Hello,

We'd like you to design a folding two-wheeled hand cart with an open box bed. Our customers are boat owners, anglers and gardeners, who carry cool boxes, cases and garden waste over docks, ramps and rough ground. We expect to sell 3,000 a year, at a middle price.

It must carry 150 kg spread over the bed, and take 1.5 times that without bending for good. The clear load space should be at least 800 x 500 x 250 mm. Nothing may slide out when the handle is lifted, but it must be possible to tip a load out over the far end. The open cart has to pass an 850 mm gate and weigh no more than 20 kg.

With the full load spread evenly, lifting the handle should take no more than 250 N for both hands together. People will also park it empty and set a 20 kg cool box, 350 mm long, hard against the far end first. It must not tip up. Starting with both wheels in a 50 mm gap between dock planks, a full cart should need a pull of no more than 200 N. It will also be walked across 10 degree side slopes.

One person must be able to fold it without tools and with the wheels on, so that it stands in a boat locker 300 mm wide, 1,200 mm long and 650 mm high. It needs an eye at the handle end for a light lashing of about 50 N.

It will live in salt air and be hosed down. Tyres must be ones that any cycle shop sells.

We are a small sheet-metal and tube workshop. We rivet and bolt, and nobody here welds thin sheet. Tooling has to pay for itself at this volume, so please keep large dedicated tools to the few pieces that need them.

Regards

---

## What the loads come to

Lengths are measured back from the front edge of the side panels, heights from the ground.

- **Weights.** The cargo weighs 1,470 N. The pieces as drawn add up to a cart of about 16.8 kg, or 165 N, with its centre at about 480 mm.
- **Each wheel.** With the handle lifted, the wheels carry 1,470 + 165 - 239 = 1,396 N, or 698 N each.
- **Side slope.** At 10 degrees, 1,396 x sin 10° = 242 N acts sideways. I assume that one wheel takes it all.
- **Handle.** A 750 mm hand height tilts the bed about 9 degrees toward the front, so the front needs a gate and the handle end can stay open.

## Getting from 763 mm to under 300 mm

The bed must be 500 mm wide in use, so the floor itself has to fold. Two floor pans lie side by side, hinged to the side panels and to each other. Lifting the seam turns each pan through 90 degrees and draws each side in by 249.5 mm. The width over the axle screws drops from 763 to 264 mm.

| Choice | Taken | Alternative | Why it loses |
|---|---|---|---|
| Fold | Floor splits along the middle | Fixed floor, sides fold down | At least 500 mm wide on its wheels, and as thick as a wheel on edge |
| Middle hinge | Pins 32 mm under the deck sheet | Hinge at deck level | Cargo opens the joint and the floor drops |
| Wheel support | Two jointed box arms | Tension stay under the floor | Goes slack on a side slope |
| Wheels | 508 mm | 250 mm | 285 N to leave a 50 mm gap |
| Sheet | Aluminium, 1.5 mm | Steel, 1 mm | About 1.5 m² of sheet gains 5.7 kg: over 22 kg |

## A floor that locks under its own load

Cargo makes the floor sag. With the pins low, that pulls on them and presses the two seam flanges together above them, so the floor stops flat. The bending moment is 1,470 x 0.572 / 8 = 105 Nm. Over a lever of about 30.5 mm, the pins pull with 3.4 kN. Four 8 mm pins share this, each through two 2 mm ears per side: 3,400 / (4 x 2 x 2 x 8) = 27 MPa of bearing.

The ears belong to eight channel-shaped bearers riveted across the undersides of the pans. They also stiffen the 1.5 mm deck, together with three beads in each pan.

## Keeping the wheels upright without a through axle

A straight axle would block the fold, so each wheel runs on its own stub. The wheel's centre is 60.5 mm outside the floor hinge, which tips the side with 698 x 0.0605 = 42 Nm. The side slope adds or subtracts 242 x 0.275 = 67 Nm. The total runs from +109 to -24 Nm. A stay would slacken at the negative end and leave the moment to the edges of the pans.

Two 20 x 40 x 3 mm box arms therefore join the sides under the floor. Their three 10 mm pins stand upright, so the arms resist leaning but fold forward like a knee. With the floor hinges they keep the sides parallel throughout. The knee pin stays at least 63 mm ahead of the axle, so the arms never lock straight.

At 109 Nm a plain arm sees 109,000 / 3,040 = 36 MPa, and about 54 MPa where the pin holes cut its top and bottom walls. Bearing in those holes is 109,000 / 37 / (10 x 3) = 98 MPa.

Each stub screws into a forked axle block and clamps the pressed axle bracket between them. The moment goes into the arms and not into the side sheet.

## Where the axle goes: two targets that pull apart

At 293 mm, the cargo's centre is 191 mm behind the axle. If the handle slid only 375 mm, the grips would be 1,104 mm behind it. Lifting would then take 1,470 x 191 / 1,104 = 254 N for the cargo and 26 N for the cart: 280 N, which is 30 N too much.

Moving the axle back 25 mm would bring this to about 249 N. But the cool box would then tip the empty cart, with 27 Nm against 25. A cart that tips up while being loaded is the worse fault, so I keep the axle forward and let each handle half reach and slide 200 mm further. That puts the grips 1,304 mm behind the axle. Lifting takes 1,470 x 191 / 1,304 = 215 N for the cargo and 165 x 187 / 1,304 = 24 N for the cart: 239 N. The cool box tips with 22 Nm, against 165 x 0.187 = 31 Nm from the cart. With the handle slid in, about 1.6 kg moves 575 mm forward and takes off 9 Nm, which leaves no margin. The lift still has to be weighed with a full load.

## Wheels for plank gaps

A 508 mm wheel leaves a 50 mm gap with 1,396 x 25 / sqrt(254² - 25²) = 138 N. The 44-406 tyre is a standard cycle size. The wheel is moulded in glass-filled nylon and runs on two sealed stainless bearings.

## A handle that goes away

Open, the cart is 1,655 mm long, so the handle must shorten. It must also part in the middle. Each 22 x 3 mm half slides 575 mm in a rail on the side panel, then turns down. A spring button locks each half when it is out. A channel-shaped coupler joins the two, with a third button.

Pulled out, 240 mm of tube stays in the rail. At the rail's mouth, 120 N x 723 mm = 87 Nm gives 87,000 / 753 = 116 MPa. At 1.5 times the load that is 174 MPa, against a yield of 240.

The tube's tail presses on the rail with 120 x 723 / 240 = 362 N, between two rivets 200 mm apart. This bends the slotted rail with 362 x 144 x 56 / 200 = 14,600 Nmm, or 14,600 / 480 = 30 MPa.

## Gate, feet and lashing eye

The gate drops into two guides and lifts straight out for tipping or folding. At 574 mm wide it can't stay on the folded cart. Two tubular legs with rubber feet hold the bed level. A wire loop under the handle end takes the lashing.

## Pieces, materials and tools

Rivets and pins make every joint that a weld might have made.

| Pieces | Material | Process | What it asks of the shape |
|---|---|---|---|
| Side panels | 5052-H32, 1.5 mm | Laser blank, press, trim, pierce | Shallow beads, generous radii |
| Floor pans, gate | 5052-H32, 1.5 mm | Turret punch, press brake | 2.5 mm beads with 45° walls, corner reliefs |
| Leg housings, axle brackets | 5052-H32, 1.5 and 3 mm | Matched dies, pierced after forming | Sloping walls, long nose |
| Bearers, 24,000 a year | 5052-H32, 2 mm | Progressive die | Rounded corners, both ear holes in one station |
| Rails, gate guides, coupler | 6063-T6 | Extrude, saw, machine | One constant section |
| Axle blocks, arms, knee | 6061-T6 | Saw from section, drill, ream; blocks also milled and tapped | Pin holes in line |
| Handles, legs | 6061-T6 tube | Bend or saw, drill | 90 mm bend radius |
| Wheels | PA6-GF30 | Injection mould with slides | Even walls, ribs, draft |
| Grips, feet | EPDM | Mould | Bore smaller than the tube |
| Rail collars | TPE | Mould | Sleeve open where the rail's fin lies |
| Stub axles | Stainless 316 | Turn from hexagon bar | Both bearing seats in one cut |
| Pull loop, latch hook | Stainless 304 | Wire bending; laser and bend | Simple bends |

Bought parts are the tyres and tubes, bearings, piano hinges, spring buttons, pins, clips, rivets, screws, washers, a lock nut, rail plugs, lift strap and warning label.

## Building it

1. Rivet the rails, guides, legs, housings and brackets to the side panels.
2. Fit bearings and tyres to the wheels.
3. Build the handle halves, stick the label on the coupler, and build the folding axle.
4. Rivet bearers, fittings and hinges to the pans, then pin the pans together.
5. Rivet the sides to the hinges while these are swung open.
6. Push the folding axle up into the brackets, then fit the stubs and wheels.
7. Slide in the handles, fit their stop screws and drop in the gate.

## Against the brief

| Target | Verdict |
|---|---|
| 150 kg, and 1.5 times without yielding | To be tested. With the overload on the seam, I estimate 160 MPa in the worst ears, against a yield of 193 |
| Load space 800 x 500 x 250 mm | Met: 874 mm long at full side height, 553 wide at the narrowest, 272 deep over hinges and strap |
| Holds the load, tips it out in front | Met by the lift-out gate |
| 850 mm gate | Met: 763 mm |
| 20 kg | Met: 16.8 kg |
| Lift of 250 N | Met by sum: 239 N; to be weighed with a full load |
| Cool box doesn't tip it | Met by sum with the handle out: 22 Nm against 31. Open with it slid in: about 22 against 22. If the buyer parks it so, it needs a front foot |
| 200 N out of a gap | 138 N by sum; to be tested with real tyres |
| 10° side slope | To be tested, once the stub's preload is worked out: its neck sees (698 x 34 + 242 x 254) / 252 = 338 MPa if the clamped hexagon takes no share, against a yield of 350 |
| Folds without tools, wheels on | Met: buttons, strap and hook work by hand |
| Locker 300 x 1,200 x 650 mm | Met: 264 x 1,080 x 573 mm; 284 wide with the gate beside it |
| 50 N lashing | Met by sum for a straight downward pull: 88 MPa in the wire. Missed for a level pull along the cart: 25 x 55.5 / 6.28 = 221 MPa, against 205 for soft 304. 5 mm wire would bring this to 113 |
| Salt and hosing | To be tested, above all where stainless rivets touch aluminium; a sealant or coating there has yet to be chosen |
| Cycle-shop tyres | Met: 44-406 |
| No welded sheet | Met: riveted, screwed and pinned |
| 3,000 a year, middle price, tooling that pays for itself | Not costed: pieces and tools must be priced before release |

Weak spots:

- The gate is a loose piece when the cart is folded.
- The gate has 2 mm of room a side, and I estimate that the sides lean in by almost that much at full load on level ground. On a side slope they may pinch it. That lean must be worked out, and the gate made narrower with deeper guide slots to suit.

One hazard stays open: there is no brake, and with only the cool box aboard the feet press on the ground with just (30.9 - 22.0) / 0.589 = 15 N, so on a ramp the parked cart can roll into someone or off the dock. An anodised aluminium label on the back of the coupler, between the grips, therefore says: park on level ground only, and never let go on a ramp. The instructions must repeat it. A label holds no wheel, so a parking brake has to be added.

design.py (build123d, millimetres) builds the pieces and their assembly, and ends with product, the parts list, where each made piece names the folder of its shop programs. Its other words: bodies: what moves as one, the first standing still; joins: how the copies of a body hold; joints: a tree, each at 0 in the pose drawn; after: joints that move first; holds_by: the pair that keeps a setting, or hand, or load; loose: taken away before the rest moves; lifted: off the floor for this move; stops: copies that meet at the end of a range; loops: pins that close a linkage; rolls: how it runs on the floor; order: each copy with the way it comes from, and how far; show: about six seconds of the product at work; along: threaded on before the wire is fixed; flexes: a piece that bends as the hinge; carries: the load of its use; yearly: how many are made in a year; spec: the ratings, loads, sizes and flows of such a product; turn: leaves its place by turning. Part 1 of 2:

FILE: design.py
"""Folding two-wheeled utility cart in aluminium sheet. x runs from the gate to the handle; the near side is -y."""
import math
from functools import cache

from build123d import *


NEAR, FAR = SIDES = -1, 1
SHEET, BEND_R = 1.5, 1.5
FOLD = SHEET + BEND_R  # outside radius of a brake bend
BED_Y, DECK_Z = 289, 272
SIDE_Y = BED_Y + SHEET
RIVET_D, RIVET_HOLE = 5, 5.2
WASHER_D, WASHER_T = 15, 1  # large washer on wire eyes and webbing

# Side panels
SIDE_L, SIDE_LOW, SIDE_TOP = 972, 207, 550
CLIP_L, CLIP_H = 84, 124
FRONT_R, REAR_R, CLIP_R = 20, 60, 40
SIDE_RIM, CLIP_RIM, DRAW_R = 14, 7, 3
RIM_HOLE, RIM_HOLE_IN = 4, 9
SIDE_BEAD_Z, SIDE_BEAD_X = (320, 445), (55, 890)
SIDE_BEAD_W, SIDE_BEAD_H, SIDE_BEAD_SLOPE = 22, 2.5, 30

# Rails and handle
TUBE_D, TUBE_WALL = 22, 3
RAIL_D, RAIL_BORE = 26, 23  # the play takes up the bow of rail and tube
RAIL_X, RAIL_Y, RAIL_Z = (-25, 874), SIDE_Y + RAIL_D / 2, 558
FIN_T, FIN_H, FIN_X, FIN_R, FIN_STUB, FIN_CUT_R = 2.5, 35, 5, 1, 13.5, 3
TOP_RIVET_X, TOP_RIVET_Z = (34, 275, 490, 690, 862), 533
CAP_L, CAP_WALL, COLLAR_GAP, COLLAR_TURN = 10, 2, 14, 30
PEG_D, PEG_H, PEG_AT, PEG_HOLE = 3, 0.8, 5, 3.2  # holds the collar on the rail
RAIL_DRAIN_X, RAIL_DRAIN_TURN = 50, -35
HANDLE_X, HANDLE_R, HANDLE_GAP = 1597, 90, 2
TRAVEL, OVERRUN, SLOT_W = 575, 1, 8  # the button snaps in before the stop screw meets the slot's end
STOP_M, STOP_PITCH, STOP_L, STOP_HEAD = 4, 0.7, 6, 7
STOP_X, BUTTON_X = 659, 697
TAIL_X, CROSS_SLOT_X = STOP_X - 25, STOP_X - TRAVEL + (SLOT_W - STOP_HEAD) / 2
SLOT_END_R, SLOT_Y = 8, -16.5
SLOT_X = CROSS_SLOT_X + 4.5, STOP_X + OVERRUN + STOP_HEAD / 2 - math.sqrt(SLOT_END_R**2 - (SLOT_Y + RAIL_BORE / 2) ** 2)
BUTTON_D, BUTTON_STAND, BUTTON_L, BUTTON_ROOT = 6, 4.5, 42, (-33, 0, 3.1)
GRIP_Y, GRIP_L, GRIP_D, GRIP_FLANGES, GRIP_END, GRIP_RINGS = 50, 120, 34, (56, 46), 5, 9
COUPLER_L, COUPLER_H, COUPLER_BACK, COUPLER_MOUTH, COUPLER_SLOT = 96, 40, 19, 18, TUBE_D + 0.4
COUPLER_BUTTON_Y, COUPLER_PIN_Y, COUPLER_RELIEF, PIN_D = -25, (12, 38), 2.5, 5
THUMB_D, THUMB_DEEP = 20, 7.5
LABEL_L, LABEL_H, LABEL_T, LABEL_R = 88, 34, 0.5, 3

# Floor
KNUCKLE, HINGE_PIN, LEAF_W, LEAF_HOLE = 6, 3, 25, 15
ROLLS, ROLL_L = 37, 25.4
PAN_X, PAN_L, PAN_W, PAN_H = 484, 954, BED_Y - KNUCKLE, 30
SEAM_H, HEEL_DROP, HEEL_Y, RELIEF = 20, 7, BED_Y - 0.5, 1
RIB_W, RIB_H = 10, 2.5
PAN_RIB_L, PAN_RIB_Y = 840, [PAN_W / 2 + k * 85 for k in (-1, 0, 1)]
BEARER_PITCH, BEARER_L, BEARER_W, BEARER_T, BEARER_TIP = 265, 273, 40, 2, 15
STAGGER = (BEARER_T + 0.5) / 2  # ear beside ear, two pairs each way, so that they locate the halves lengthwise
BEARER_X = [(k - 1.5) * BEARER_PITCH + way * STAGGER for k, way in enumerate((1, -1, -1, 1))]
BEARER_RIVETS = [(x, y) for x in (-7.5, 7.5) for y in (32, PAN_W - 15)]
FLOOR_PIN, EAR_HOLE, EAR_R, PIN_DROP = 8, 8.1, 11, 32  # the pin lies this far under the deck sheet
PAN_RIVET_PITCH = 130
PAN_RIVET_X = [(k - 3.5) * PAN_RIVET_PITCH for k in range(8)]
SIDE_RIVET_X = (45, 140, 225, 360, 505, 683, 835, 925)
OUTER_Y, OUTER_Z = BED_Y - KNUCKLE / 2, DECK_Z + KNUCKLE / 2  # pins of the outer hinges
MIDDLE_Z = DECK_Z - SHEET - PIN_DROP  # pins of the middle hinge
FOLDED_Y = OUTER_Y - (OUTER_Z - MIDDLE_Z)  # where they lie when a half stands upright
LOOP_WIRE, LOOP_W, LOOP_H, LOOP_X, LOOP_Y = 4, 38, 61, 470, 120
LOOP_ARM, LOOP_R, EYE_R = 22, 6, (RIVET_HOLE + LOOP_WIRE) / 2
LOOP_RIVETS = [(LOOP_ARM - LOOP_X, LOOP_Y + k * (LOOP_W / 2 + EYE_R)) for k in (-1, 1)]
STRAP_AT, STRAP_L, STRAP_W, STRAP_T = (14, 22), 100, 25, 1.25  # over the centre of gravity

# Latch on the floor's front flanges, which lie side by side when the cart is folded
LATCH_Y, LATCH_DROP = 200, PAN_H / 2
HOOK_REACH = 2 * (SHEET + PIN_DROP - LATCH_DROP)
HOOK_X, HOOK_Y, HOOK_R, HOOK_SLOT, HOOK_UNDERCUT = (-10, 48), (-10, 12), 6, 6, 8
HOOK_TAB_X, HOOK_TAB_H, HOOK_TAB_R, HOOK_WASHER_T, WAVE_GAP = (8, 24), 14, 3, 1, 0.6
KEEPER_D, KEEPER_L, KEEPER_M, KEEPER_THREAD = 5, 6, 4, 8
LATCH_HOLES = {NEAR: KEEPER_M + 0.2, FAR: RIVET_HOLE}

# Gate
GATE_X, GATE_W, GATE_H, GATE_FLANGE, CURL_R = 2, 2 * BED_Y - 4, 294, 20, 4.5
GATE_NOTCH_Y, GATE_NOTCH_Z, GATE_LEAD_R = 280, (37, 279), 2
GATE_LEAD = [(GATE_NOTCH_Y, 9), (GATE_W / 2, 25), (GATE_W / 2, 31), (GATE_NOTCH_Y, 31)]  # a wedge that leads each flange in
GATE_RIB_Y, GATE_RIB_Z, GATE_RIB_GAP = 235, (36, 252), 22
GUIDE_Z, GUIDE_RIVET_Z = (285, 545), (297, TOP_RIVET_Z)
GUIDE_LIP, GUIDE_POST, GUIDE_FOOT, GUIDE_SLOT, GUIDE_T = 23, 11, 10, 4, 2.5

# Legs and axle brackets
LEG_X, LEG_Z = 882, (7, 402)
LEG_RIVET_Z, LEG_INNER_RIVET_Z = 291, 235  # one through the housing, one through the panel
LEG_HOLES = [(LEG_RIVET_Z, 1), (LEG_INNER_RIVET_Z, -1)]
HOUSING_LOW, NOSE_R = 213, 110
# sheet, inside depth, half the crown's flat, inside radius, wall slope, where the nose starts
LEG_FORM = dict(t=SHEET, depth=TUBE_D, flat=1, radius=10, slope=8, nose=405)
LEG_HOUSING_W, LEG_HOUSING_TOP = 68, 498
LEG_HOUSING_RIVETS = [*[(x, z) for x in (-25, 25) for z in (228, 380)], (0, 486)]
AXLE_FORM = dict(t=3, depth=19, flat=16, radius=5, slope=10, nose=375)
BRACKET_W, BRACKET_TOP = 104, 470
BRACKET_RIVETS = [(x, z) for x in (-41, 41) for z in (225, 292, 420)]
FOOT_D, FOOT_H, FOOT_BASE_D, FOOT_BASE_H = 31, 36, 38, 7
FOOT_WASHER_T, DRAIN_D = 2, 4  # a washer keeps the tube from cutting the foot

# Wheels
TYRE_D, TYRE_W, BEAD_SEAT_D = 508, 44, 406  # tyre and rim to ISO 5775, 44-406
TREAD_BLOCKS, TREAD_DEEP, TREAD_GAP = 72, 2, 2.5
AXLE_X, AXLE_Z = 293, TYRE_D / 2
RIM_D, RIM_W, RIM_INSIDE, RIM_WALL, WEB_D = 420, 33.5, 25, 4.2, 358
WELL_D, WELL_W, WELL_R = 396, 10, 3
SPOKES, SPOKE_TURN, SPOKE_W, WEB_T, WINDOW_R = 7, 24, (38, 25), 3.5, 16
SPOKE_RIB_T, SPOKE_RIB_H, ROOT_R, DRAFT = 3.8, (25, 12), 1, 1
HUB_L, HUB_D, HUB_WALL = 54, 58, 3
BEARING_BORE, BEARING_D, BEARING_W = 17, 35, 10  # 6003-2RS
HUB_BORE, HUB_HOLE, BEARING_GRIP, VALVE_HOLE, VALVE_L = 29, 20, 0.24, 8.5, 35
BRACKET_Y = SIDE_Y + AXLE_FORM["depth"] + AXLE_FORM["t"]
HEX_AF, HEX_D, HEX_L, HEX_CHAMFER, SHOULDER_D, SHOULDER_L = 22, 26, 6, 1.5, 21, 1
JOURNAL_D, JOURNAL_L = BEARING_BORE - 0.03, HUB_L + 0.5
STUB_M, STUB_PITCH, STUB_IN, NECK_D, NECK_W = 16, 1.5, 21, 13.7, 2.65
SCREW_M, SCREW_L, TAP_DRILL, TAP_DEEP, DRILL_DEEP = 10, 16, 8.5, 18, 23
STUB_OUT = HEX_L + SHOULDER_L + JOURNAL_L
WHEEL_Y = BRACKET_Y + HEX_L + SHOULDER_L + HUB_L / 2

# Folding axle: two arms on upright pins carry the wheels' overhang, and keep the sides parallel while the floor folds
ARM_W, ARM_H, ARM_WALL, ARM_R, ARM_Z, ARM_L, ARM_END = 20, 40, 3, 1, 217, 268, 13
KINGPIN, KINGPIN_Y, FORK_GAP, FORK_END = 10, 261, ARM_H + 0.4, 11
BLOCK_W, BLOCK_T, BLOCK_TOP, BLOCK_FORK, BLOCK_CHAMFER = 42, 18.5, 272, 56, 6
BLOCK_LOW, BLOCK_HIGH = ARM_Z - BLOCK_FORK / 2, ARM_Z + BLOCK_FORK / 2
KINGPIN_IN = BRACKET_Y - AXLE_FORM["t"] - KINGPIN_Y  # from the block's back
KNEE_OFFSET = 2 * (KINGPIN_Y - FOLDED_Y)  # the arms fold side by side
KNEE_L, KNEE_H, KNEE_WEB, KNEE_PIN_X = 72, 50, 3, (ARM_L - 50, ARM_L - 22)
NEAR_LINK = math.hypot(ARM_L, KNEE_OFFSET)
KNEE_Y = (NEAR_LINK**2 - ARM_L**2) / (4 * KINGPIN_Y)
KNEE_AHEAD = math.sqrt(ARM_L**2 - (KINGPIN_Y - KNEE_Y) ** 2)  # the knee never straightens
ARM_TURN = {s: math.degrees(math.atan2(KNEE_Y - s * KINGPIN_Y, -KNEE_AHEAD) + (s == NEAR) * math.atan2(KNEE_OFFSET, ARM_L)) for s in SIDES}
ARM_SPAN = {NEAR: (-ARM_END, ARM_L - ARM_END), FAR: (-ARM_END, ARM_L + ARM_END)}
ARM_HOLES = {NEAR: [(0, KINGPIN), *[(x, PIN_D) for x in KNEE_PIN_X]], FAR: [(0, KINGPIN), (ARM_L, KINGPIN)]}
KNEE_HOLES = [((ARM_L, -KNEE_OFFSET), KINGPIN), *[((x, 0), PIN_D) for x in KNEE_PIN_X]]
SIDE_NOTCH = [(AXLE_X + s * (BLOCK_W / 2 + 1), z) for s, z in ((-1, SIDE_LOW - 5), (1, SIDE_LOW - 5), (1, BLOCK_HIGH + 2), (-1, BLOCK_HIGH + 2))]
SIDE_NOTCH_R, PAN_NOTCH_W, PAN_NOTCH_H = 1.5, BLOCK_W + 8, 8

UP, DOWN = (Align.CENTER, Align.CENTER, Align.MIN), (Align.CENTER, Align.CENTER, Align.MAX)
SIDE_HOLES = [
    *[(x, TOP_RIVET_Z) for x in TOP_RIVET_X],
    *[(x, OUTER_Z - LEAF_HOLE) for x in SIDE_RIVET_X],
    *[(LEG_X + x, z) for x, z in LEG_HOUSING_RIVETS],
    *[(AXLE_X + x, z) for x, z in BRACKET_RIVETS],
    (TOP_RIVET_X[0], GUIDE_RIVET_Z[0]),
    (LEG_X, LEG_INNER_RIVET_Z),
]
RIM_TRIM = [(SIDE_TOP - CLIP_H - 25, SIDE_RIM + 1), (SIDE_TOP - CLIP_H, CLIP_RIM), (SIDE_TOP + 5, CLIP_RIM), (SIDE_TOP + 5, SIDE_RIM + 1)]  # room for the folded floor
GATE_RIBS = [  # middle, length, angle
    *[((0, z), 2 * GATE_RIB_Y + RIB_W, 0) for z in GATE_RIB_Z],
    *[((s * GATE_RIB_Y, sum(GATE_RIB_Z) / 2), GATE_RIB_Z[1] - GATE_RIB_Z[0] - 2 * GATE_RIB_GAP + RIB_W, 90) for s in SIDES],
]


def side_outline():
    """Runs on past the panel's top edge."""
    knee, past = SIDE_TOP - CLIP_H, 1.2
    with BuildSketch() as outline:
        Polygon((0, SIDE_LOW), (SIDE_L, SIDE_LOW), (SIDE_L, knee), (SIDE_L - past * CLIP_L, knee + past * CLIP_H), (0, knee + past * CLIP_H), align=None)
        for corner, radius in (((0, SIDE_LOW), FRONT_R), ((SIDE_L, SIDE_LOW), REAR_R), ((SIDE_L, knee), CLIP_R)):
            fillet(outline.vertices().sort_by_distance(corner)[0], radius)
    return outline.sketch


@cache
def side_form(t):
    """All that lies inside the side panel's outer face (t = 0) or inner face (t = SHEET)."""
    slope = math.radians(SIDE_BEAD_SLOPE)
    with BuildPart() as form:
        with BuildSketch(Plane.XY.offset(t)):
            add(side_outline())
            if t:
                offset(amount=-t)
        extrude(amount=SIDE_RIM + 10 - t)
        fillet(form.faces().sort_by(Axis.Z)[0].edges(), DRAW_R + SHEET - t)
        grow = 2 * t * math.tan(slope / 2)
        with BuildSketch(Plane.XY.offset(t)):
            with Locations([(sum(SIDE_BEAD_X) / 2, z) for z in SIDE_BEAD_Z]):
                SlotOverall(SIDE_BEAD_X[1] - SIDE_BEAD_X[0] + grow, SIDE_BEAD_W + grow)
        extrude(amount=SIDE_BEAD_H, taper=90 - SIDE_BEAD_SLOPE, mode=Mode.SUBTRACT)
        fillet(form.edges().filter_by_position(Axis.Z, t + SIDE_BEAD_H - 0.01, t + SIDE_BEAD_H + 0.01), DRAW_R + t)
        fillet([e for w in form.faces().filter_by(Plane.XY).sort_by(Axis.Z)[0].inner_wires() for e in w.edges()], DRAW_R + SHEET - t)
    return form.part


def handed(shape, side):
    """The far side's shape, or its mirror image for the near side."""
    return shape if side == FAR else shape.mirror(Plane.XY)


@cache
def side_tray():
    """A shallow beaded tray, flanged inward and open along the top. Its x and y are the cart's x and z."""
    with BuildPart() as panel:
        add(side_form(0))
        add(side_form(SHEET), mode=Mode.SUBTRACT)
        Box(SIDE_L, SIDE_TOP, SIDE_RIM, align=Align.MIN, mode=Mode.INTERSECT)
        with BuildSketch(Plane.YZ.offset(SIDE_L)):
            Polygon(*RIM_TRIM, align=None)
        extrude(amount=-2 * CLIP_L, mode=Mode.SUBTRACT)
        with Locations(SIDE_HOLES):
            Hole(RIVET_HOLE / 2)
        with Locations(Pos(SIDE_L, OUTER_Z, RIM_HOLE_IN) * Rot(Y=90)):
            Hole(RIM_HOLE / 2, 2 * SHEET)
        with BuildSketch() as notch:  # for the axle block
            Polygon(*SIDE_NOTCH, align=None)
            fillet(notch.vertices(), SIDE_NOTCH_R)
        extrude(amount=SIDE_RIM, mode=Mode.SUBTRACT)
    return panel.part


def make_side_panel(side):
    return handed(side_tray(), side)


def housing_form(grow, t, depth, flat, radius, slope, nose):
    """All that lies under a housing's inner face (grow = 0) or outer face (grow = t): a ridge whose nose dives into a slab."""
    below, start = 20, HOUSING_LOW - 15
    spread = flat + (depth - radius + below) * math.tan(math.radians(slope))
    with BuildPart() as form:
        with BuildSketch(Plane.XZ.offset(-nose)) as section:
            Polygon((-spread, -below), (spread, -below), (flat, depth - radius), (-flat, depth - radius), align=None)
            offset(amount=radius + grow)
        extrude(amount=nose - start)
        revolve(section.sketch.faces(), Axis((0, nose, depth - NOSE_R), (-1, 0, 0)), 50)
        with Locations((0, start, grow)):
            Box(140, nose - start + 120, 80, align=(Align.CENTER, Align.MIN, Align.MAX))
        root = form.edges().filter_by_position(Axis.Z, grow - 0.01, grow + 0.01)
        fillet([e for e in root if abs(e.center().X) < 40 and start + 1 < e.center().Y < nose + 100], 3 * t - grow)
    return form.part


def housing_outline(width, top):
    with BuildSketch() as outline:
        with Locations((0, HOUSING_LOW)):
            Rectangle(width, top - HOUSING_LOW, align=(Align.CENTER, Align.MIN))
        fillet(outline.vertices().group_by(Axis.Y)[-1], min(width / 2 - 1, 40))
    return outline.sketch


def housing(form, width, top, rivets, crown_holes):
    with BuildPart() as shell:
        add(housing_form(form["t"], **form))
        add(housing_form(0, **form), mode=Mode.SUBTRACT)
        extrude(housing_outline(width, top), amount=30, mode=Mode.INTERSECT)
        with Locations(rivets):
            Hole(RIVET_HOLE / 2)
        for z, d in crown_holes:
            with Locations((0, z)):
                Hole(d / 2)
    return shell.part


def make_leg_housing():
    return housing(LEG_FORM, LEG_HOUSING_W, LEG_HOUSING_TOP, LEG_HOUSING_RIVETS, [(LEG_RIVET_Z, RIVET_HOLE)])


def make_axle_bracket():
    return housing(AXLE_FORM, BRACKET_W, BRACKET_TOP, BRACKET_RIVETS, [(AXLE_Z, STUB_M + 0.2)])


def rail_section():
    """Tube with a tangent fin; its x is the height on the cart, its y points outward."""
    with BuildSketch() as section:
        Circle(RAIL_D / 2)
        with Locations((0, -RAIL_D / 2)):
            Rectangle(FIN_H, FIN_T, align=(Align.MAX, Align.MIN))
        fillet([v for v in section.vertices() if v.X < -1], FIN_R)
        Circle(RAIL_BORE / 2, mode=Mode.SUBTRACT)
    return section.sketch


def make_rail(side):
    """Along x, with y up and the outside toward -z for the far rail. An L-shaped slot guides the head of the handle's stop screw."""
    with BuildPart() as rail:
        with BuildSketch(Plane((RAIL_X[0], 0, 0), x_dir=(0, 1, 0), z_dir=(1, 0, 0))):
            add(rail_section())
        extrude(amount=RAIL_X[1] - RAIL_X[0])
        with BuildSketch():  # the fin is cut back ahead of the panel
            with Locations((FIN_X, -FIN_STUB)):
                RectangleRounded(50, FIN_H, FIN_CUT_R, align=Align.MAX)
        extrude(amount=-RAIL_D, mode=Mode.SUBTRACT)
        with BuildSketch():
            with Locations((sum(SLOT_X) / 2, SLOT_Y)):
                SlotCenterToCenter(SLOT_X[1] - SLOT_X[0], 2 * SLOT_END_R)
        extrude(amount=SLOT_W / 2, both=True, mode=Mode.SUBTRACT)
        with BuildSketch(Plane.XY.offset(-SLOT_W / 2)):
            with Locations((CROSS_SLOT_X, -RAIL_D / 2)):
                SlotCenterToCenter(RAIL_D, SLOT_W, rotation=90)
            with Locations((BUTTON_X, 0)):
                Circle(BUTTON_D / 2 + 0.25)
        extrude(amount=RAIL_D, mode=Mode.SUBTRACT)
        with Locations([(x, TOP_RIVET_Z - RAIL_Z) for x in TOP_RIVET_X]):
            Hole(RIVET_HOLE / 2)
        with Locations(Pos(RAIL_X[1] - PEG_AT) * Rot(X=-COLLAR_TURN), Pos(RAIL_DRAIN_X) * Rot(X=-RAIL_DRAIN_TURN)):
            Cylinder(PEG_HOLE / 2, RAIL_D, align=UP, mode=Mode.SUBTRACT)
    return handed(rail.part, -side)


def make_rail_collar():
    """A soft ring on the rail's mouth, z = 0. Its sleeve is open toward +x, where the fin lies; a peg opposite snaps into the rail."""
    r = RAIL_D / 2
    with BuildPart() as collar:
        with Locations((0, 0, CAP_WALL)):
            Cone(r + CAP_WALL, r + CAP_WALL - 0.2, CAP_L, align=DOWN)
        fillet(collar.edges().sort_by(Axis.Z)[-1], 1.5)
        Cone(r - 0.1, r - 0.2, CAP_L, align=DOWN, mode=Mode.SUBTRACT)
        Cone(TUBE_D / 2 + 0.45, TUBE_D / 2 + 0.4, CAP_WALL, align=UP, mode=Mode.SUBTRACT)
        with BuildSketch():
            with Locations((r, 0)):
                Rectangle(r, COLLAR_GAP)
        extrude(amount=-CAP_L, taper=-DRAFT, mode=Mode.SUBTRACT)
        with Locations(Pos(PEG_H - r, 0, -PEG_AT) * Rot(Y=90)):
            Cylinder(PEG_D / 2, 2 * PEG_H, align=DOWN)
    return collar.part

def handle_holes(side):
    """Place, direction and diameter of each hole; those for pins go right through."""
    holes = [((STOP_X, 0, 0), (0, 0, -1), STOP_M), ((BUTTON_X, 0, 0), (0, side, 0), BUTTON_D + 0.3)]
    if side == NEAR:
        return [*holes, ((HANDLE_X, RAIL_Y + COUPLER_BUTTON_Y, 0), (0, 0, 1), BUTTON_D + 0.3)]
    return [*holes, *[((HANDLE_X, y - RAIL_Y, 0), (0, 0, 1), PIN_D) for y in COUPLER_PIN_Y]]


def make_handle(side):
    with BuildPart() as handle:
        with BuildLine():
            FilletPolyline((TAIL_X, 0), (HANDLE_X, 0), (HANDLE_X, -side * (RAIL_Y - HANDLE_GAP / 2)), radius=HANDLE_R)
        with BuildSketch(Plane.YZ.offset(TAIL_X)):
            Circle(TUBE_D / 2)
            Circle(TUBE_D / 2 - TUBE_WALL, mode=Mode.SUBTRACT)
        sweep()
        for at, way, d in handle_holes(side):
            with BuildSketch(Plane(at, z_dir=way)):
                Circle(d / 2)
            extrude(amount=TUBE_D, both=d == PIN_D, mode=Mode.SUBTRACT)
    return handle.part

def coupler_section():
    """A U round the handle tube, open toward the gate; the flared mouth presses the button in. Its bottom is relieved, so that a push doesn't lever on the button."""
    slot, flare = COUPLER_SLOT / 2, BUTTON_STAND + 0.3
    with BuildSketch() as section:
        with Locations(((COUPLER_BACK - COUPLER_MOUTH) / 2, 0)):
            RectangleRounded(COUPLER_BACK + COUPLER_MOUTH, COUPLER_H, 1.5)
        with Locations((COUPLER_RELIEF, 0)):
            Circle(slot, mode=Mode.SUBTRACT)
        half = [(COUPLER_RELIEF, slot), (2 * flare - COUPLER_MOUTH, slot), (-COUPLER_MOUTH, slot + flare)]
        Polygon(*half, *[(x, -z) for x, z in half[::-1]], align=None, mode=Mode.SUBTRACT)
    return section.sketch


def make_coupler():
    with BuildPart() as coupler:
        with BuildSketch(Plane.XZ):
            add(coupler_section())
        extrude(amount=COUPLER_L / 2, both=True)
        with Locations([(0, y) for y in COUPLER_PIN_Y]):
            Hole(PIN_D / 2)
        with Locations((0, COUPLER_BUTTON_Y, COUPLER_H / 2)):
            CounterBoreHole(BUTTON_D / 2 + 0.25, THUMB_D / 2, THUMB_DEEP, COUPLER_H / 2)
    return coupler.part


def make_grip():
    big, small = (d / 2 for d in GRIP_FLANGES)
    with BuildPart() as grip:
        with BuildSketch(Plane.XZ) as section:
            bore, barrel = TUBE_D / 2 - 0.25, GRIP_D / 2
            Polygon((bore, 0), (big, 0), (big, GRIP_END), (barrel, GRIP_END), (barrel, GRIP_L - GRIP_END), (small, GRIP_L - GRIP_END), (small, GRIP_L), (bore, GRIP_L), align=None)
            fillet([v for v in section.vertices() if v.X > barrel + 1], 2)
            fillet([v for v in section.vertices() if abs(v.X - barrel) < 0.01], 3.5)
            with Locations((barrel + 1.2, GRIP_L / 2)):
                with GridLocations(0, 10, 1, GRIP_RINGS):
                    Circle(2, mode=Mode.SUBTRACT)
        revolve(axis=Axis.Z)
    return grip.part


def flange(length, height, t=SHEET, radius=BEND_R):
    """A flange that bends up from a sheet's edge: the edge lies along y, the sheet at -x between z = 0 and t."""
    fold = t + radius
    with BuildPart() as wall:
        with BuildSketch(Plane.XZ):
            with Locations((0, fold)):
                Circle(fold)
                Circle(radius, mode=Mode.SUBTRACT)
            Rectangle(fold, fold, align=Align.MIN, mode=Mode.INTERSECT)
            with Locations((radius, fold)):
                Rectangle(t, height - fold, align=Align.MIN)
        extrude(amount=length / 2, both=True)
    return wall.part


def emboss(top, height, place):
    """The two bodies of a punched form with 45 degree walls on the face 'place': one to add, and one, a sheet lower, to cut."""
    with BuildPart() as form:
        with BuildSketch():
            add(top)
            offset(amount=height)
        extrude(amount=height, taper=45)
    return place * form.part, place * Pos(0, 0, -SHEET) * form.part


def deck_holes(side):
    return [*[(x + dx, y) for x in BEARER_X for dx, y in BEARER_RIVETS], *([*LOOP_RIVETS, STRAP_AT] if side == NEAR else [])]


def make_floor_pan(side):
    """The deck's top lies on z = 0 and the middle flange on y = 0. The near one is fitted turned end for end."""
    long, wide, down = PAN_L - 2 * FOLD, PAN_W - 2 * FOLD, Rot(X=180)
    forms = [emboss(SlotOverall(PAN_RIB_L, RIB_W), RIB_H, Pos(0, y)) for y in PAN_RIB_Y]
    with BuildPart() as pan:
        with Locations((0, PAN_W / 2)):
            Box(long, wide, SHEET, align=DOWN)
            with GridLocations(long, wide, 2, 2):
                Box(2 * RELIEF, 2 * RELIEF, 2 * SHEET, mode=Mode.SUBTRACT)
        for s, height in ((-1, SEAM_H), (1, PAN_H)):
            add(Pos(0, PAN_W / 2 + s * wide / 2) * Rot(Z=s * 90) * down * flange(long - 2 * RELIEF, height))
            add(Pos(s * long / 2, PAN_W / 2) * Rot(Z=90 - s * 90) * down * flange(wide - 2 * RELIEF, PAN_H))
            with Locations((s * (PAN_L - SHEET) / 2, HEEL_Y / 2, -HEEL_DROP)):  # heels, which steady the ends of the side panel
                Box(SHEET, HEEL_Y, PAN_H - HEEL_DROP, align=DOWN)
        for raised, hollow in forms:
            add(raised)
            add(hollow, mode=Mode.SUBTRACT)
        with Locations((side * (AXLE_X - PAN_X), PAN_W, -PAN_H)):  # clears the axle block
            Box(PAN_NOTCH_W, 2 * SHEET, 2 * PAN_NOTCH_H, mode=Mode.SUBTRACT)
        with Locations(deck_holes(side)):
            Hole(RIVET_HOLE / 2)
        with Locations([Pos(x, PAN_W, OUTER_Z - LEAF_HOLE - DECK_Z) * Rot(X=-90) for x in PAN_RIVET_X]):
            Hole(RIVET_HOLE / 2, SHEET)
        with Locations(Pos(-side * PAN_L / 2, LATCH_Y, -LATCH_DROP) * Rot(Y=-side * 90)):
            Hole(LATCH_HOLES[side] / 2, SHEET)
    return pan.part


def bearer_cheek():
    """Corners of a bearer's flange, from bend to bend: y in the pan, depth under the deck sheet, radius."""
    start, end, top, fold = (PAN_W - BEARER_L) / 2, (PAN_W + BEARER_L) / 2, PIN_DROP - EAR_R, 2 * BEARER_T
    return [(start, fold, 0), (start, top, 3), (-EAR_R, top, EAR_R - 1), (-EAR_R, PIN_DROP + EAR_R + 1, EAR_R - 1), (end, BEARER_TIP, 3), (end, fold, 0)]


def make_bearer():
    """A tapered channel across a floor pan. Its closed ears reach past the seam and are the middle hinge"""
    t, fold = BEARER_T, 2 * BEARER_T
    with BuildPart() as bearer:
        with Locations((0, PAN_W / 2)):
            Box(BEARER_W - 2 * fold, BEARER_L, t, align=DOWN)
        with BuildSketch(Plane.YZ.offset(BEARER_W / 2)) as cheek:
            Polygon(*[(y, -depth) for y, depth, _ in bearer_cheek()], align=None)
            for y, depth, radius in bearer_cheek()[1:-1]:
                fillet(cheek.vertices().sort_by_distance((y, -depth))[0], radius)
            with Locations((0, -PIN_DROP)):
                Circle(EAR_HOLE / 2, mode=Mode.SUBTRACT)
        extrude(amount=-t)
        add(Pos(BEARER_W / 2 - fold, PAN_W / 2) * Rot(X=180) * flange(BEARER_L, fold + 1, t, t))
        mirror(about=Plane.YZ)
        with Locations(BEARER_RIVETS):
            Hole(RIVET_HOLE / 2)
    return bearer.part


def make_pull_loop():
    """Hangs from the deck's underside, z = 0. Its arms run toward -x and end in eyes for rivets."""
    z, low = -LOOP_WIRE / 2, SHEET + (LOOP_WIRE + LOOP_W) / 2 - LOOP_H
    with BuildPart() as loop:
        with BuildLine():
            for s in SIDES:
                y = s * LOOP_W / 2
                ThreePointArc((EYE_R - LOOP_ARM, y + s * EYE_R, z), (-LOOP_ARM - EYE_R, y + s * EYE_R, z), (-LOOP_ARM, y, z))
                FilletPolyline((-LOOP_ARM, y, z), (0, y, z), (0, y, low), radius=LOOP_R)
            ThreePointArc((0, -LOOP_W / 2, low), (0, 0, low - LOOP_W / 2), (0, LOOP_W / 2, low))
        with BuildSketch(Plane((EYE_R - LOOP_ARM, -LOOP_W / 2 - EYE_R, z), z_dir=(0, 1, 0))):
            Circle(LOOP_WIRE / 2)
        sweep()
    return loop.part


def hook_outline():
    """The slot leans toward the pivot, so that a pull draws the keeper deeper in."""
    with BuildSketch() as outline:
        with Locations((HOOK_X[0], HOOK_Y[0])):
            RectangleRounded(HOOK_X[1] - HOOK_X[0], HOOK_Y[1] - HOOK_Y[0], HOOK_R, align=Align.MIN)
        with Locations(Pos(HOOK_REACH) * Rot(Z=-90 - HOOK_UNDERCUT) * Pos(-KEEPER_D / 2)):
            SlotOverall(4 * HOOK_SLOT, HOOK_SLOT, align=(Align.MIN, Align.CENTER), mode=Mode.SUBTRACT)
        fillet([v for v in outline.vertices() if v.Y < HOOK_Y[0] + 0.01 and abs(v.X - HOOK_REACH) < HOOK_SLOT - 1], 1.5)
    return outline.sketch


def make_latch_hook():
    """Swung down over the keeper by its thumb tab, it locks the cart folded"""
    with BuildPart() as hook:
        extrude(hook_outline(), amount=SHEET)
        add(Pos(sum(HOOK_TAB_X) / 2, HOOK_Y[0]) * Rot(Z=-90) * flange(HOOK_TAB_X[1] - HOOK_TAB_X[0], HOOK_TAB_H))
        fillet(hook.edges().group_by(Axis.Z)[-1].filter_by(Axis.Y), HOOK_TAB_R)
        Hole(RIVET_HOLE / 2)
    return hook.part


def make_gate():
    """x across the cart and y up from the deck; flanges, curl and ribs face the bed, +z."""
    curl = CURL_R + SHEET
    low, high = GATE_NOTCH_Z
    forms = [emboss(SlotOverall(length, RIB_W), RIB_H, Pos(*at, SHEET) * Rot(Z=angle)) for at, length, angle in GATE_RIBS]
    with BuildPart() as gate:
        with BuildSketch():
            with Locations((0, FOLD)):
                Rectangle(2 * GATE_NOTCH_Y, GATE_H - curl - FOLD, align=(Align.CENTER, Align.MIN))
            with Locations((0, (low + high) / 2)):
                Rectangle(GATE_W - 2 * FOLD, high - low)
            with BuildSketch(mode=Mode.PRIVATE) as wedge:
                Polygon(*GATE_LEAD, align=None)
                fillet([v for v in wedge.vertices() if v.X > GATE_NOTCH_Y + 1], GATE_LEAD_R)
            add(wedge.sketch)
            mirror(about=Plane.YZ)
        extrude(amount=SHEET)
        for s in SIDES:
            add(Pos(s * (GATE_W / 2 - FOLD), (low + high) / 2) * Rot(Z=90 - s * 90) * flange(high - low, GATE_FLANGE))
        add(Pos(0, FOLD) * Rot(Z=-90) * flange(2 * GATE_NOTCH_Y, GATE_FLANGE))
        with BuildSketch(Plane.YZ.shift_origin((0, GATE_H - curl, curl))):
            Circle(curl)
            Circle(CURL_R, mode=Mode.SUBTRACT)
            Rectangle(curl, curl, align=Align.MAX, mode=Mode.SUBTRACT)
        extrude(amount=GATE_NOTCH_Y, both=True)
        for raised, hollow in forms:
            add(raised)
            add(hollow, mode=Mode.SUBTRACT)
    return gate.part


def guide_section():
    """A foot on the side panel and a lip over the gate's flange; the folded floor stops on the lip."""
    with BuildSketch() as section:
        post = 3.5 - GUIDE_POST
        Polygon((GUIDE_FOOT, 0), (GUIDE_FOOT, GUIDE_T), (post, GUIDE_T), (post, KNUCKLE), (-GUIDE_LIP, KNUCKLE), (-GUIDE_LIP, GUIDE_SLOT), (-GUIDE_POST, GUIDE_SLOT), (-GUIDE_POST, 0), align=None)
        fillet(section.vertices(), 0.6)
    return section.sketch


def make_gate_guide():
    with BuildPart() as guide:
        with BuildSketch(Plane.XZ):
            add(guide_section())
        extrude(amount=(GUIDE_Z[1] - GUIDE_Z[0]) / 2, both=True)
        with Locations([(0, z - sum(GUIDE_Z) / 2) for z in GUIDE_RIVET_Z]):
            Hole(RIVET_HOLE / 2)
    return guide.part


def make_leg():
    with BuildPart() as leg:
        with BuildSketch():
            Circle(TUBE_D / 2)
            Circle(TUBE_D / 2 - TUBE_WALL, mode=Mode.SUBTRACT)
        extrude(amount=LEG_Z[1] - LEG_Z[0])
        for z, way in LEG_HOLES:
            with Locations(Pos(0, 0, z - LEG_Z[0]) * Rot(X=-90 * way)):
                Cylinder(RIVET_HOLE / 2, TUBE_D, align=UP, mode=Mode.SUBTRACT)
    return leg.part


def block_section():
    """A back that fills the axle bracket, and a fork for the arm. Its x is the height on the cart; y points outward from the bracket's crown."""
    reach = KINGPIN_IN + FORK_END
    with BuildSketch() as section:
        with Locations((BLOCK_LOW, 0)):
            Rectangle(BLOCK_TOP - BLOCK_LOW, BLOCK_T, align=(Align.MIN, Align.MAX))
            Rectangle(BLOCK_FORK, reach, align=(Align.MIN, Align.MAX))
        with Locations((ARM_Z, -BLOCK_T)):
            Rectangle(FORK_GAP, reach, align=(Align.CENTER, Align.MAX), mode=Mode.SUBTRACT)
        fillet(section.vertices(), 0.8)
    return section.sketch


def make_axle_block():
    """Takes the stub's thread, and passes the wheel's moment to the arm"""
    with BuildPart() as block:
        with BuildSketch(Plane.YZ):
            add(block_section())
        extrude(amount=BLOCK_W / 2, both=True)
        with Locations([Pos(s * BLOCK_W / 2, AXLE_Z) * Rot(Y=45) for s in SIDES]):  # it nests in the bracket, and can't turn
            Box(BLOCK_CHAMFER * math.sqrt(2), 2 * BLOCK_TOP, BLOCK_CHAMFER * math.sqrt(2), mode=Mode.SUBTRACT)
        with Locations((0, AXLE_Z)):
            Hole(STUB_M / 2)
        with Locations(Pos(0, ARM_Z, -KINGPIN_IN) * Rot(X=90)):
            Hole(KINGPIN / 2)
    return block.part


def make_axle_arm(side):
    """Along x from its kingpin"""
    start, end = ARM_SPAN[side]
    with BuildPart() as arm:
        with BuildSketch(Plane.YZ.offset(start)):
            RectangleRounded(ARM_W, ARM_H, ARM_R)
            Rectangle(ARM_W - 2 * ARM_WALL, ARM_H - 2 * ARM_WALL, mode=Mode.SUBTRACT)
        extrude(amount=end - start)
        for x, d in ARM_HOLES[side]:
            with Locations((x, 0)):
                Hole(d / 2)
    return arm.part


def knee_section():
    """A channel round the near arm, whose flanges reach over the far one."""
    back, reach = ARM_W / 2 + 0.2, KNEE_OFFSET + FORK_END
    with BuildSketch() as section:
        with Locations((back + KNEE_WEB, 0)):
            RectangleRounded(back + KNEE_WEB + reach, KNEE_H, 1.5, align=(Align.MAX, Align.CENTER))
        with Locations((back, 0)):
            RectangleRounded(2 * reach, FORK_GAP, 0.5, align=(Align.MAX, Align.CENTER), mode=Mode.SUBTRACT)
    return section.sketch


def make_knee():
    """Placed as the near arm is"""
    with BuildPart() as knee:
        with BuildSketch(Plane.YZ.offset(ARM_L + ARM_END)):
            add(knee_section())
        extrude(amount=-KNEE_L)
        for at, d in KNEE_HOLES:
            with Locations(at):
                Hole(d / 2)
    return knee.part


def make_foot():
    bore, sole = TUBE_D / 2 - 0.25, LEG_Z[0] - FOOT_WASHER_T
    with BuildPart() as foot:
        with BuildSketch(Plane.XZ) as section:
            Polygon((DRAIN_D / 2, 0), (FOOT_BASE_D / 2, 0), (FOOT_BASE_D / 2, FOOT_BASE_H), (FOOT_D / 2, FOOT_BASE_H + 3), (FOOT_D / 2 - 0.5, FOOT_H), (bore, FOOT_H), (bore, sole), (DRAIN_D / 2, sole), align=None)
            fillet([v for v in section.vertices() if v.X > bore + 1], 2)
        revolve(axis=Axis.Z)
    return foot.part


def wheel_moulding():
    """Rim, seven cross-shaped spokes and a double hub, parted at z = 0."""
    seat, well, tip, face, inside = BEAD_SEAT_D / 2, WELL_D / 2, RIM_D / 2, RIM_W / 2, RIM_INSIDE / 2
    end, lean = HUB_L / 2, HUB_L / 2 * math.tan(math.radians(DRAFT * 0.6))
    bearing, ring = (BEARING_D - BEARING_GRIP) / 2, HUB_D / 2
    with BuildPart() as rib:
        with BuildSketch(Plane.YZ.offset(HUB_BORE / 2)) as section:
            Trapezoid(SPOKE_RIB_T, end, 90 - DRAFT, align=(Align.CENTER, Align.MIN))
            Rectangle(2 * SPOKE_RIB_T, WEB_T / 2, align=(Align.CENTER, Align.MIN))
            fillet([v for v in section.vertices() if abs(v.X) < SPOKE_RIB_T / 2 and 0.1 < v.Y < WEB_T], ROOT_R)
        extrude(amount=seat - HUB_BORE / 2)
        with BuildSketch(Plane.XZ):  # it runs on into the bore, as a shoulder for the bearing
            high, low = SPOKE_RIB_H
            shoulder = end - BEARING_W
            Polygon((HUB_BORE / 2, 0), (well - 2, 0), (well - 2, WELL_W / 2 + 1), (seat - 2, low - 1), (seat - 2, low), (ring, high), (bearing + 1, high), (bearing + 1, shoulder), (HUB_BORE / 2 + lean, shoulder), align=None)
        extrude(amount=SPOKE_RIB_T, both=True, mode=Mode.INTERSECT)
    with BuildSketch() as windows:
        Circle(WEB_D / 2)
        with PolarLocations(0, SPOKES, 180 / SPOKES):
            Polygon((0, -SPOKE_W[0] / 2), (WEB_D / 2, -SPOKE_W[1] / 2), (WEB_D / 2, SPOKE_W[1] / 2), (0, SPOKE_W[0] / 2), align=None, mode=Mode.SUBTRACT)
        fillet([v for v in windows.vertices() if Vector(v).length < HUB_D], 4)
        fillet([v for v in windows.vertices() if Vector(v).length > WEB_D / 2 - 1 and abs(v.Y) > 1], WINDOW_R)
    with BuildPart() as wheel:
        with BuildSketch():
            Circle(well - 2)
            add(windows.sketch, mode=Mode.SUBTRACT)
        extrude(amount=WEB_T / 2)
        with BuildSketch(Plane.XZ) as section:
            under, flat = well - RIM_WALL, WELL_W / 2
            corners = [(well, flat), (seat - RIM_WALL + 0.2, face), (seat - RIM_WALL, inside - 0.5), (under, flat + 2)]
            Polygon((well, 0), corners[0], (seat, inside - 3.5), (seat, inside), (tip, inside + 0.4), (tip, face), *corners[1:], (under, WEB_T / 2), (under - 5, WEB_T / 2), (under - 5, 0), align=None)
            fillet([section.vertices().sort_by_distance(corner)[0] for corner in corners], WELL_R)
            fillet([section.vertices().sort_by_distance(root)[0] for root in ((seat, inside), (under, WEB_T / 2))], WELL_R / 2)
            Polygon((bearing - lean, 0), (bearing + HUB_WALL + lean, 0), (bearing + HUB_WALL, end), (bearing, end), (bearing, end - BEARING_W), align=None)
            Polygon((ring - HUB_WALL - lean, 0), (ring + lean, 0), (ring, end), (ring - HUB_WALL, end), align=None)
        revolve(axis=Axis.Z)
        with PolarLocations(0, SPOKES, 180 / SPOKES):
            add(rib.part)
        mirror(about=Plane.XY)
    return wheel.part


def make_wheel():
    with BuildPart() as wheel:
        add(wheel_moulding())
        Hole(HUB_HOLE / 2)  # drilling it takes off the sprue
        with Locations(Pos(WELL_D / 2, 0, 0) * Rot(Y=90)):
            Cylinder(VALVE_HOLE / 2, 40, mode=Mode.SUBTRACT)
    return wheel.part


def make_stub_axle():
    """The hexagon bears on the bracket at z = 0; the thread lies at -z, the journal at +z"""
    steps = [(STUB_M, -STUB_IN), (NECK_D, -NECK_W), (HEX_D, 0), (SHOULDER_D, HEX_L), (JOURNAL_D, HEX_L + SHOULDER_L), (0, STUB_OUT)]
    with BuildPart() as stub:
        for (d, z0), (_, z1) in zip(steps, steps[1:]):
            with Locations((0, 0, z0)):
                Cylinder(d / 2, z1 - z0, align=UP)
        chamfer(stub.edges().filter_by(GeomType.CIRCLE).group_by(SortBy.RADIUS)[-1], HEX_CHAMFER)
        with BuildSketch():
            RegularPolygon(HEX_AF / 2, 6, major_radius=False)
        extrude(amount=STUB_OUT, both=True, mode=Mode.INTERSECT)
        for z, size in ((-STUB_IN, 1.2), (STUB_OUT, 0.5)):
            chamfer(stub.edges().filter_by_position(Axis.Z, z - 0.01, z + 0.01), size)
        with Locations((0, 0, STUB_OUT)):
            Hole(SCREW_M / 2, TAP_DEEP)
            Hole(TAP_DRILL / 2, DRILL_DEEP)
    return stub.part


# Bought parts
CLIP_T = {FLOOR_PIN: 0.7, KINGPIN: 1}
FLOOR_GRIP, KINGPIN_GRIP, KNEE_GRIP = BEARER_W + 2 * STAGGER + 0.5, BLOCK_FORK + 0.5, KNEE_H + 0.5
LOOP_GRIP, STRAP_GRIP, HOOK_GRIP = SHEET + LOOP_WIRE + WASHER_T, SHEET + 2 * STRAP_T + WASHER_T, 2 * SHEET + HOOK_WASHER_T + WAVE_GAP

def make_ring(bore, outside, thick):
    with BuildPart() as ring:
        Cylinder(outside / 2, thick, align=UP)
        Hole(bore / 2)
        if thick > 1:
            chamfer(ring.edges().filter_by(GeomType.CIRCLE), 0.3)
    return ring.part


def make_bearing_ring(outer):
    split, play = (BEARING_BORE + BEARING_D) / 2 - 3, 0.05
    with BuildPart() as ring:
        add(make_ring(split + 2 * play, BEARING_D, BEARING_W) if outer else make_ring(BEARING_BORE, split, BEARING_W))
        with Locations((0, 0, BEARING_W / 2)):
            Torus(split / 2 + 1, 2 + play * outer, mode=Mode.SUBTRACT if outer else Mode.ADD)
    return ring.part


def make_rail_plug():
    with BuildPart() as plug:
        Cylinder(RAIL_D / 2 + CAP_WALL, 5, align=UP)
        fillet(plug.edges().sort_by(Axis.Z)[-1], 2)
        Cylinder(RAIL_BORE / 2 - 1.2, 13, align=DOWN)
        with Locations([(0, 0, -2.8 * k) for k in (1, 2, 3, 4)]):  # ribs, as they lie bent in the bore
            Cylinder(RAIL_BORE / 2 + 0.03, 0.9, align=UP)
        Cylinder(RAIL_BORE / 2 - 2.8, 13, align=DOWN, mode=Mode.SUBTRACT)
    return plug.part

def make_rivet(grip):
    """Semi-tubular rivet as set: an oval head on z = 0, the rolled end under the grip."""
    d = RIVET_D
    with BuildPart() as rivet:
        with BuildSketch(Plane.XZ):
            with BuildLine():
                Polyline((0.9 * d, 0), (d / 2, 0), (d / 2, -grip), (0.75 * d, -grip), (0.65 * d, -grip - 0.2 * d), (0.4 * d, -grip - 0.2 * d), (0.3 * d, -grip + 0.15 * d), (0, -grip + 0.2 * d), (0, 0.3 * d))
                TangentArc((0, 0.3 * d), (0.9 * d, 0), tangent=(1, 0))
            make_face()
        revolve(axis=Axis.Z)
    return rivet.part


def make_solid_rivet(grip):
    """As set, with a round head on z = 0 and another under the grip."""
    r, head, high = RIVET_D / 2, 0.875 * RIVET_D, 0.6 * RIVET_D
    with BuildPart() as rivet:
        with BuildSketch(Plane.XZ):
            with BuildLine():
                Polyline((head, 0), (r, 0), (r, -grip), (head, -grip))
                TangentArc((0, high), (head, 0), tangent=(1, 0))
                TangentArc((0, -grip - high), (head, -grip), tangent=(1, 0))
                Line((0, high), (0, -grip - high))
            make_face()
        revolve(axis=Axis.Z)
    return rivet.part


def make_blind_rivet(grip):
    """As set, with a dome head on z = 0 and the bulb under the grip."""
    r = RIVET_D / 2
    with BuildPart() as rivet:
        with BuildSketch(Plane.XZ):
            with BuildLine():
                Polyline((1.9 * r, 0), (r, 0), (r, -grip), (1.4 * r, -grip - 0.8), (1.4 * r, -grip - 2.5), (r, -grip - 5), (0, -grip - 5), (0, 1.5))
                TangentArc((0, 1.5), (1.9 * r, 0), tangent=(1, 0))
            make_face()
        revolve(axis=Axis.Z)
    return rivet.part


def make_grooved_pin(d, grip):
    """Head on z = 0; the shank is f8, drawn at its mean play. The clip's groove starts under the grip."""
    with BuildPart() as pin:
        Cylinder(d / 2 + 2, 3, align=UP)
        Cylinder(d / 2 - 0.015, grip + 3, align=DOWN)
        chamfer(pin.edges().filter_by(GeomType.CIRCLE).sort_by(Axis.Z)[0], 0.6)
        with Locations((0, 0, -grip)):
            Cylinder(d, CLIP_T[d] + 0.05, align=DOWN, mode=Mode.SUBTRACT)
            Cylinder(d / 2 - 1, CLIP_T[d] + 0.05, align=DOWN)
    return pin.part


def make_pin_clip(d):
    """E-clip for a pin of that diameter."""
    groove = d - 2
    with BuildPart() as clip:
        Cylinder(groove, CLIP_T[d], align=UP)
        Hole(groove / 2)
        Box(groove, 0.85 * groove, CLIP_T[d], align=(Align.MIN, Align.CENTER, Align.MIN), mode=Mode.SUBTRACT)
    return clip.part


def make_lift_strap():
    """A loop of webbing, lying along x from its rivet."""
    t, eye = STRAP_T, 2.7
    with BuildPart() as strap:
        with BuildSketch(Plane.XZ):
            Polygon((-STRAP_W / 2, 0), (STRAP_L - eye, 0), (STRAP_L - eye, 2 * eye), (STRAP_L / 2, 2 * t), (-STRAP_W / 2, 2 * t), align=None)
            with Locations((STRAP_L - eye, eye)):
                Circle(eye)
                Circle(eye - t, mode=Mode.SUBTRACT)
            Polygon((STRAP_W / 2, t), (STRAP_L - eye, t), (STRAP_L - eye, 2 * eye - t), (STRAP_L / 2, t + 0.1), align=None, mode=Mode.SUBTRACT)
        extrude(amount=STRAP_W / 2, both=True)
        Hole(RIVET_HOLE / 2)
    return strap.part


def make_warning_label():
    """Sticks to the coupler's back, z = 0, and faces whoever holds the grips."""
    with BuildPart() as label:
        with BuildSketch():
            RectangleRounded(LABEL_L, LABEL_H, LABEL_R)
        extrude(amount=LABEL_T)
    return label.part


def make_hinge_leaf(way, holes, pinned):
    """A piano hinge's leaf: the pin runs along x, the plate lies toward y * way with its back on z = KNUCKLE / 2."""
    length = ROLLS * ROLL_L
    with BuildPart() as leaf:
        with Locations((0, way * LEAF_W / 2, KNUCKLE / 2)):
            Box(length, LEAF_W, SHEET, align=DOWN)
        Cylinder(KNUCKLE / 2, length, rotation=(0, 90, 0))
        with Locations([((k + 0.5) * ROLL_L - length / 2, 0) for k in range(pinned, ROLLS, 2)]):
            Box(ROLL_L + 0.2, KNUCKLE + 0.6, KNUCKLE + 1, mode=Mode.SUBTRACT)
        Cylinder(HINGE_PIN / 2 + (0 if pinned else 0.03), length, rotation=(0, 90, 0), mode=Mode.ADD if pinned else Mode.SUBTRACT)
        with Locations([(x, way * LEAF_HOLE) for x in holes]):
            Hole(RIVET_HOLE / 2)
    return leaf.part


def make_snap_button(moving):
    """A V of spring strip in the tube, which runs along x. Its moving part is the upper leaf, with the button at x = 0."""
    wide, thick = 8, 0.5
    seat = math.sqrt((TUBE_D - 2 * TUBE_WALL) ** 2 - wide**2) / 2 + 0.1  # the leaves press on the bore
    z, flat = seat - thick / 2, BUTTON_D / 2 + 2
    with BuildPart() as clip:
        with BuildSketch(Plane.XZ):
            with BuildLine():
                FilletPolyline((flat, z), (-flat, z), (flat - BUTTON_L, 2.4), (flat - BUTTON_L, -2.4), (-flat, -z), (flat, -z), radius=1.8)
            trace(line_width=thick)
        extrude(amount=wide / 2, both=True)
        with Locations((0, 0, seat)):
            Cylinder(BUTTON_D / 2, TUBE_D / 2 + BUTTON_STAND - seat, align=UP)
        fillet(clip.faces().sort_by(Axis.Z)[-1].edges(), 0.4 * BUTTON_D)
        with Locations((BUTTON_ROOT[0], 0, 0)):
            Box(BUTTON_L, wide, TUBE_D, align=(Align.MIN, Align.CENTER, Align.MIN), mode=Mode.INTERSECT if moving else Mode.SUBTRACT)
    return clip.part


def make_spring_pin(length):
    with BuildPart() as pin:
        Cylinder(PIN_D / 2, length, align=DOWN)
        chamfer(pin.edges().filter_by(GeomType.CIRCLE), 0.5)
        Hole(PIN_D / 2 - 1)
        Box(0.6, PIN_D, length, align=(Align.CENTER, Align.MAX, Align.MAX), mode=Mode.SUBTRACT)
    return pin.part


def make_button_screw(d, length, key):
    head, high = 0.875 * d, 0.55 * d
    with BuildPart() as screw:
        with BuildSketch(Plane.XZ):
            with BuildLine():
                Polyline((0.4 * d, high), (0, high), (0, -length), (d / 2, -length), (d / 2, 0), (head, 0), (head, 0.08 * d))
                RadiusArc((head, 0.08 * d), (0.4 * d, high), -d)
            make_face()
        revolve(axis=Axis.Z)
        with BuildSketch(Plane.XY.offset(high)):
            RegularPolygon(key / 2, 6, major_radius=False)
        extrude(amount=-0.35 * d, mode=Mode.SUBTRACT)
    return screw.part


def make_cap_screw(d, length, head, key, shoulder=0):
    """A socket head screw that seats on z = 0, with or without a shoulder."""
    with BuildPart() as screw:
        Cylinder(d / 2, length, align=DOWN)
        if shoulder:
            Cylinder(KEEPER_D / 2, shoulder, align=UP)
        with Locations((0, 0, shoulder)):
            Cylinder(head / 2, d, align=UP)
        with BuildSketch(Plane.XY.offset(shoulder + d)):
            RegularPolygon(key / 2, 6, major_radius=False)
        extrude(amount=-d / 2, mode=Mode.SUBTRACT)
    return screw.part


def make_lock_nut():
    with BuildPart() as nut:
        with BuildSketch():
            RegularPolygon(3.5, 6, major_radius=False)
        extrude(amount=3.2)
        Cylinder(3.3, 5, align=UP)
        Hole(KEEPER_M / 2)
    return nut.part


def tyre_section(inset):
    with BuildSketch() as section:
        with Locations(((TYRE_D - TYRE_W) / 2, 0)):
            Circle(TYRE_W / 2 - inset)
        with Locations((BEAD_SEAT_D / 2, 0)):
            Rectangle(TYRE_W / 2, RIM_INSIDE - 2 * inset, align=(Align.MIN, Align.CENTER))
    return section.sketch


def make_tyre():
    """Six grooves run round it, and cross grooves part the middle ribs into blocks."""
    with BuildPart() as tyre:
        with BuildSketch(Plane.XZ):
            add(tyre_section(0))
            add(tyre_section(3.5), mode=Mode.SUBTRACT)
            with Locations(((TYRE_D - TYRE_W) / 2, 0)):
                with PolarLocations(TYRE_W / 2, 6, -40, 80, endpoint=True):
                    Rectangle(3, 1.8, mode=Mode.SUBTRACT)
        revolve(axis=Axis.Z)
        with PolarLocations(TYRE_D / 2, TREAD_BLOCKS, 180 / TREAD_BLOCKS):
            Box(2 * TREAD_DEEP, TREAD_GAP, TYRE_W, mode=Mode.SUBTRACT)
    return tyre.part


def make_inner_tube():
    """With a car valve"""
    middle, r = (TYRE_D - TYRE_W) / 2, TYRE_W / 2 - 3.5
    with BuildPart() as tube:
        Torus(middle, r)
        with Locations(Pos(middle - r + 0.5, 0, 0) * Rot(Y=90)):
            Cylinder(4, middle - r - WELL_D / 2 + VALVE_L, align=DOWN)
        Torus(middle, r - 1, mode=Mode.SUBTRACT)
    return tube.part


def outward(side, x, y, z):
    """A place on that side whose z points away from the bed and whose y points up."""
    return Plane((x, side * y, z), x_dir=(-side, 0, 0), z_dir=(0, side, 0)).location


def in_pan(side, x, y, z):
    """A place in that side's floor pan."""
    return Pos(PAN_X, 0, DECK_Z) * Rot(Z=90 - 90 * side) * Pos(x, y, z)


def copies(name, count, side=None):
    """The names of a piece's copies, count on each side: the near ones come first."""
    return [f"{name}-{k + 1}" for k in range(2 * count) if side is None or (k < count) == (side == NEAR)]


BUTTONS = {
    "near button": Plane((BUTTON_X, -RAIL_Y, RAIL_Z), x_dir=(-1, 0, 0), z_dir=(0, -1, 0)).location,
    "far button": Plane((BUTTON_X, RAIL_Y, RAIL_Z), x_dir=(-1, 0, 0), z_dir=(0, 1, 0)).location,
    "coupler button": Pos(HANDLE_X, COUPLER_BUTTON_Y, RAIL_Z) * Rot(Z=90),
}
LATCH = {s: Plane((PAN_X - PAN_L / 2, s * LATCH_Y, DECK_Z - LATCH_DROP), x_dir=(0, -1, 0), z_dir=(-1, 0, 0)).location for s in SIDES}
ARMS = {s: Pos(AXLE_X, s * KINGPIN_Y, ARM_Z) * Rot(Z=ARM_TURN[s]) for s in SIDES}
KNEE = Pos(AXLE_X - KNEE_AHEAD, KNEE_Y, ARM_Z)

if __name__ == "__main__":
    upright = Rot(X=90)
    rivet_3, rivet_4, blind_rivet = make_rivet(2 * SHEET), make_solid_rivet(SHEET + FIN_T), make_blind_rivet(SHEET + TUBE_WALL + 0.5)
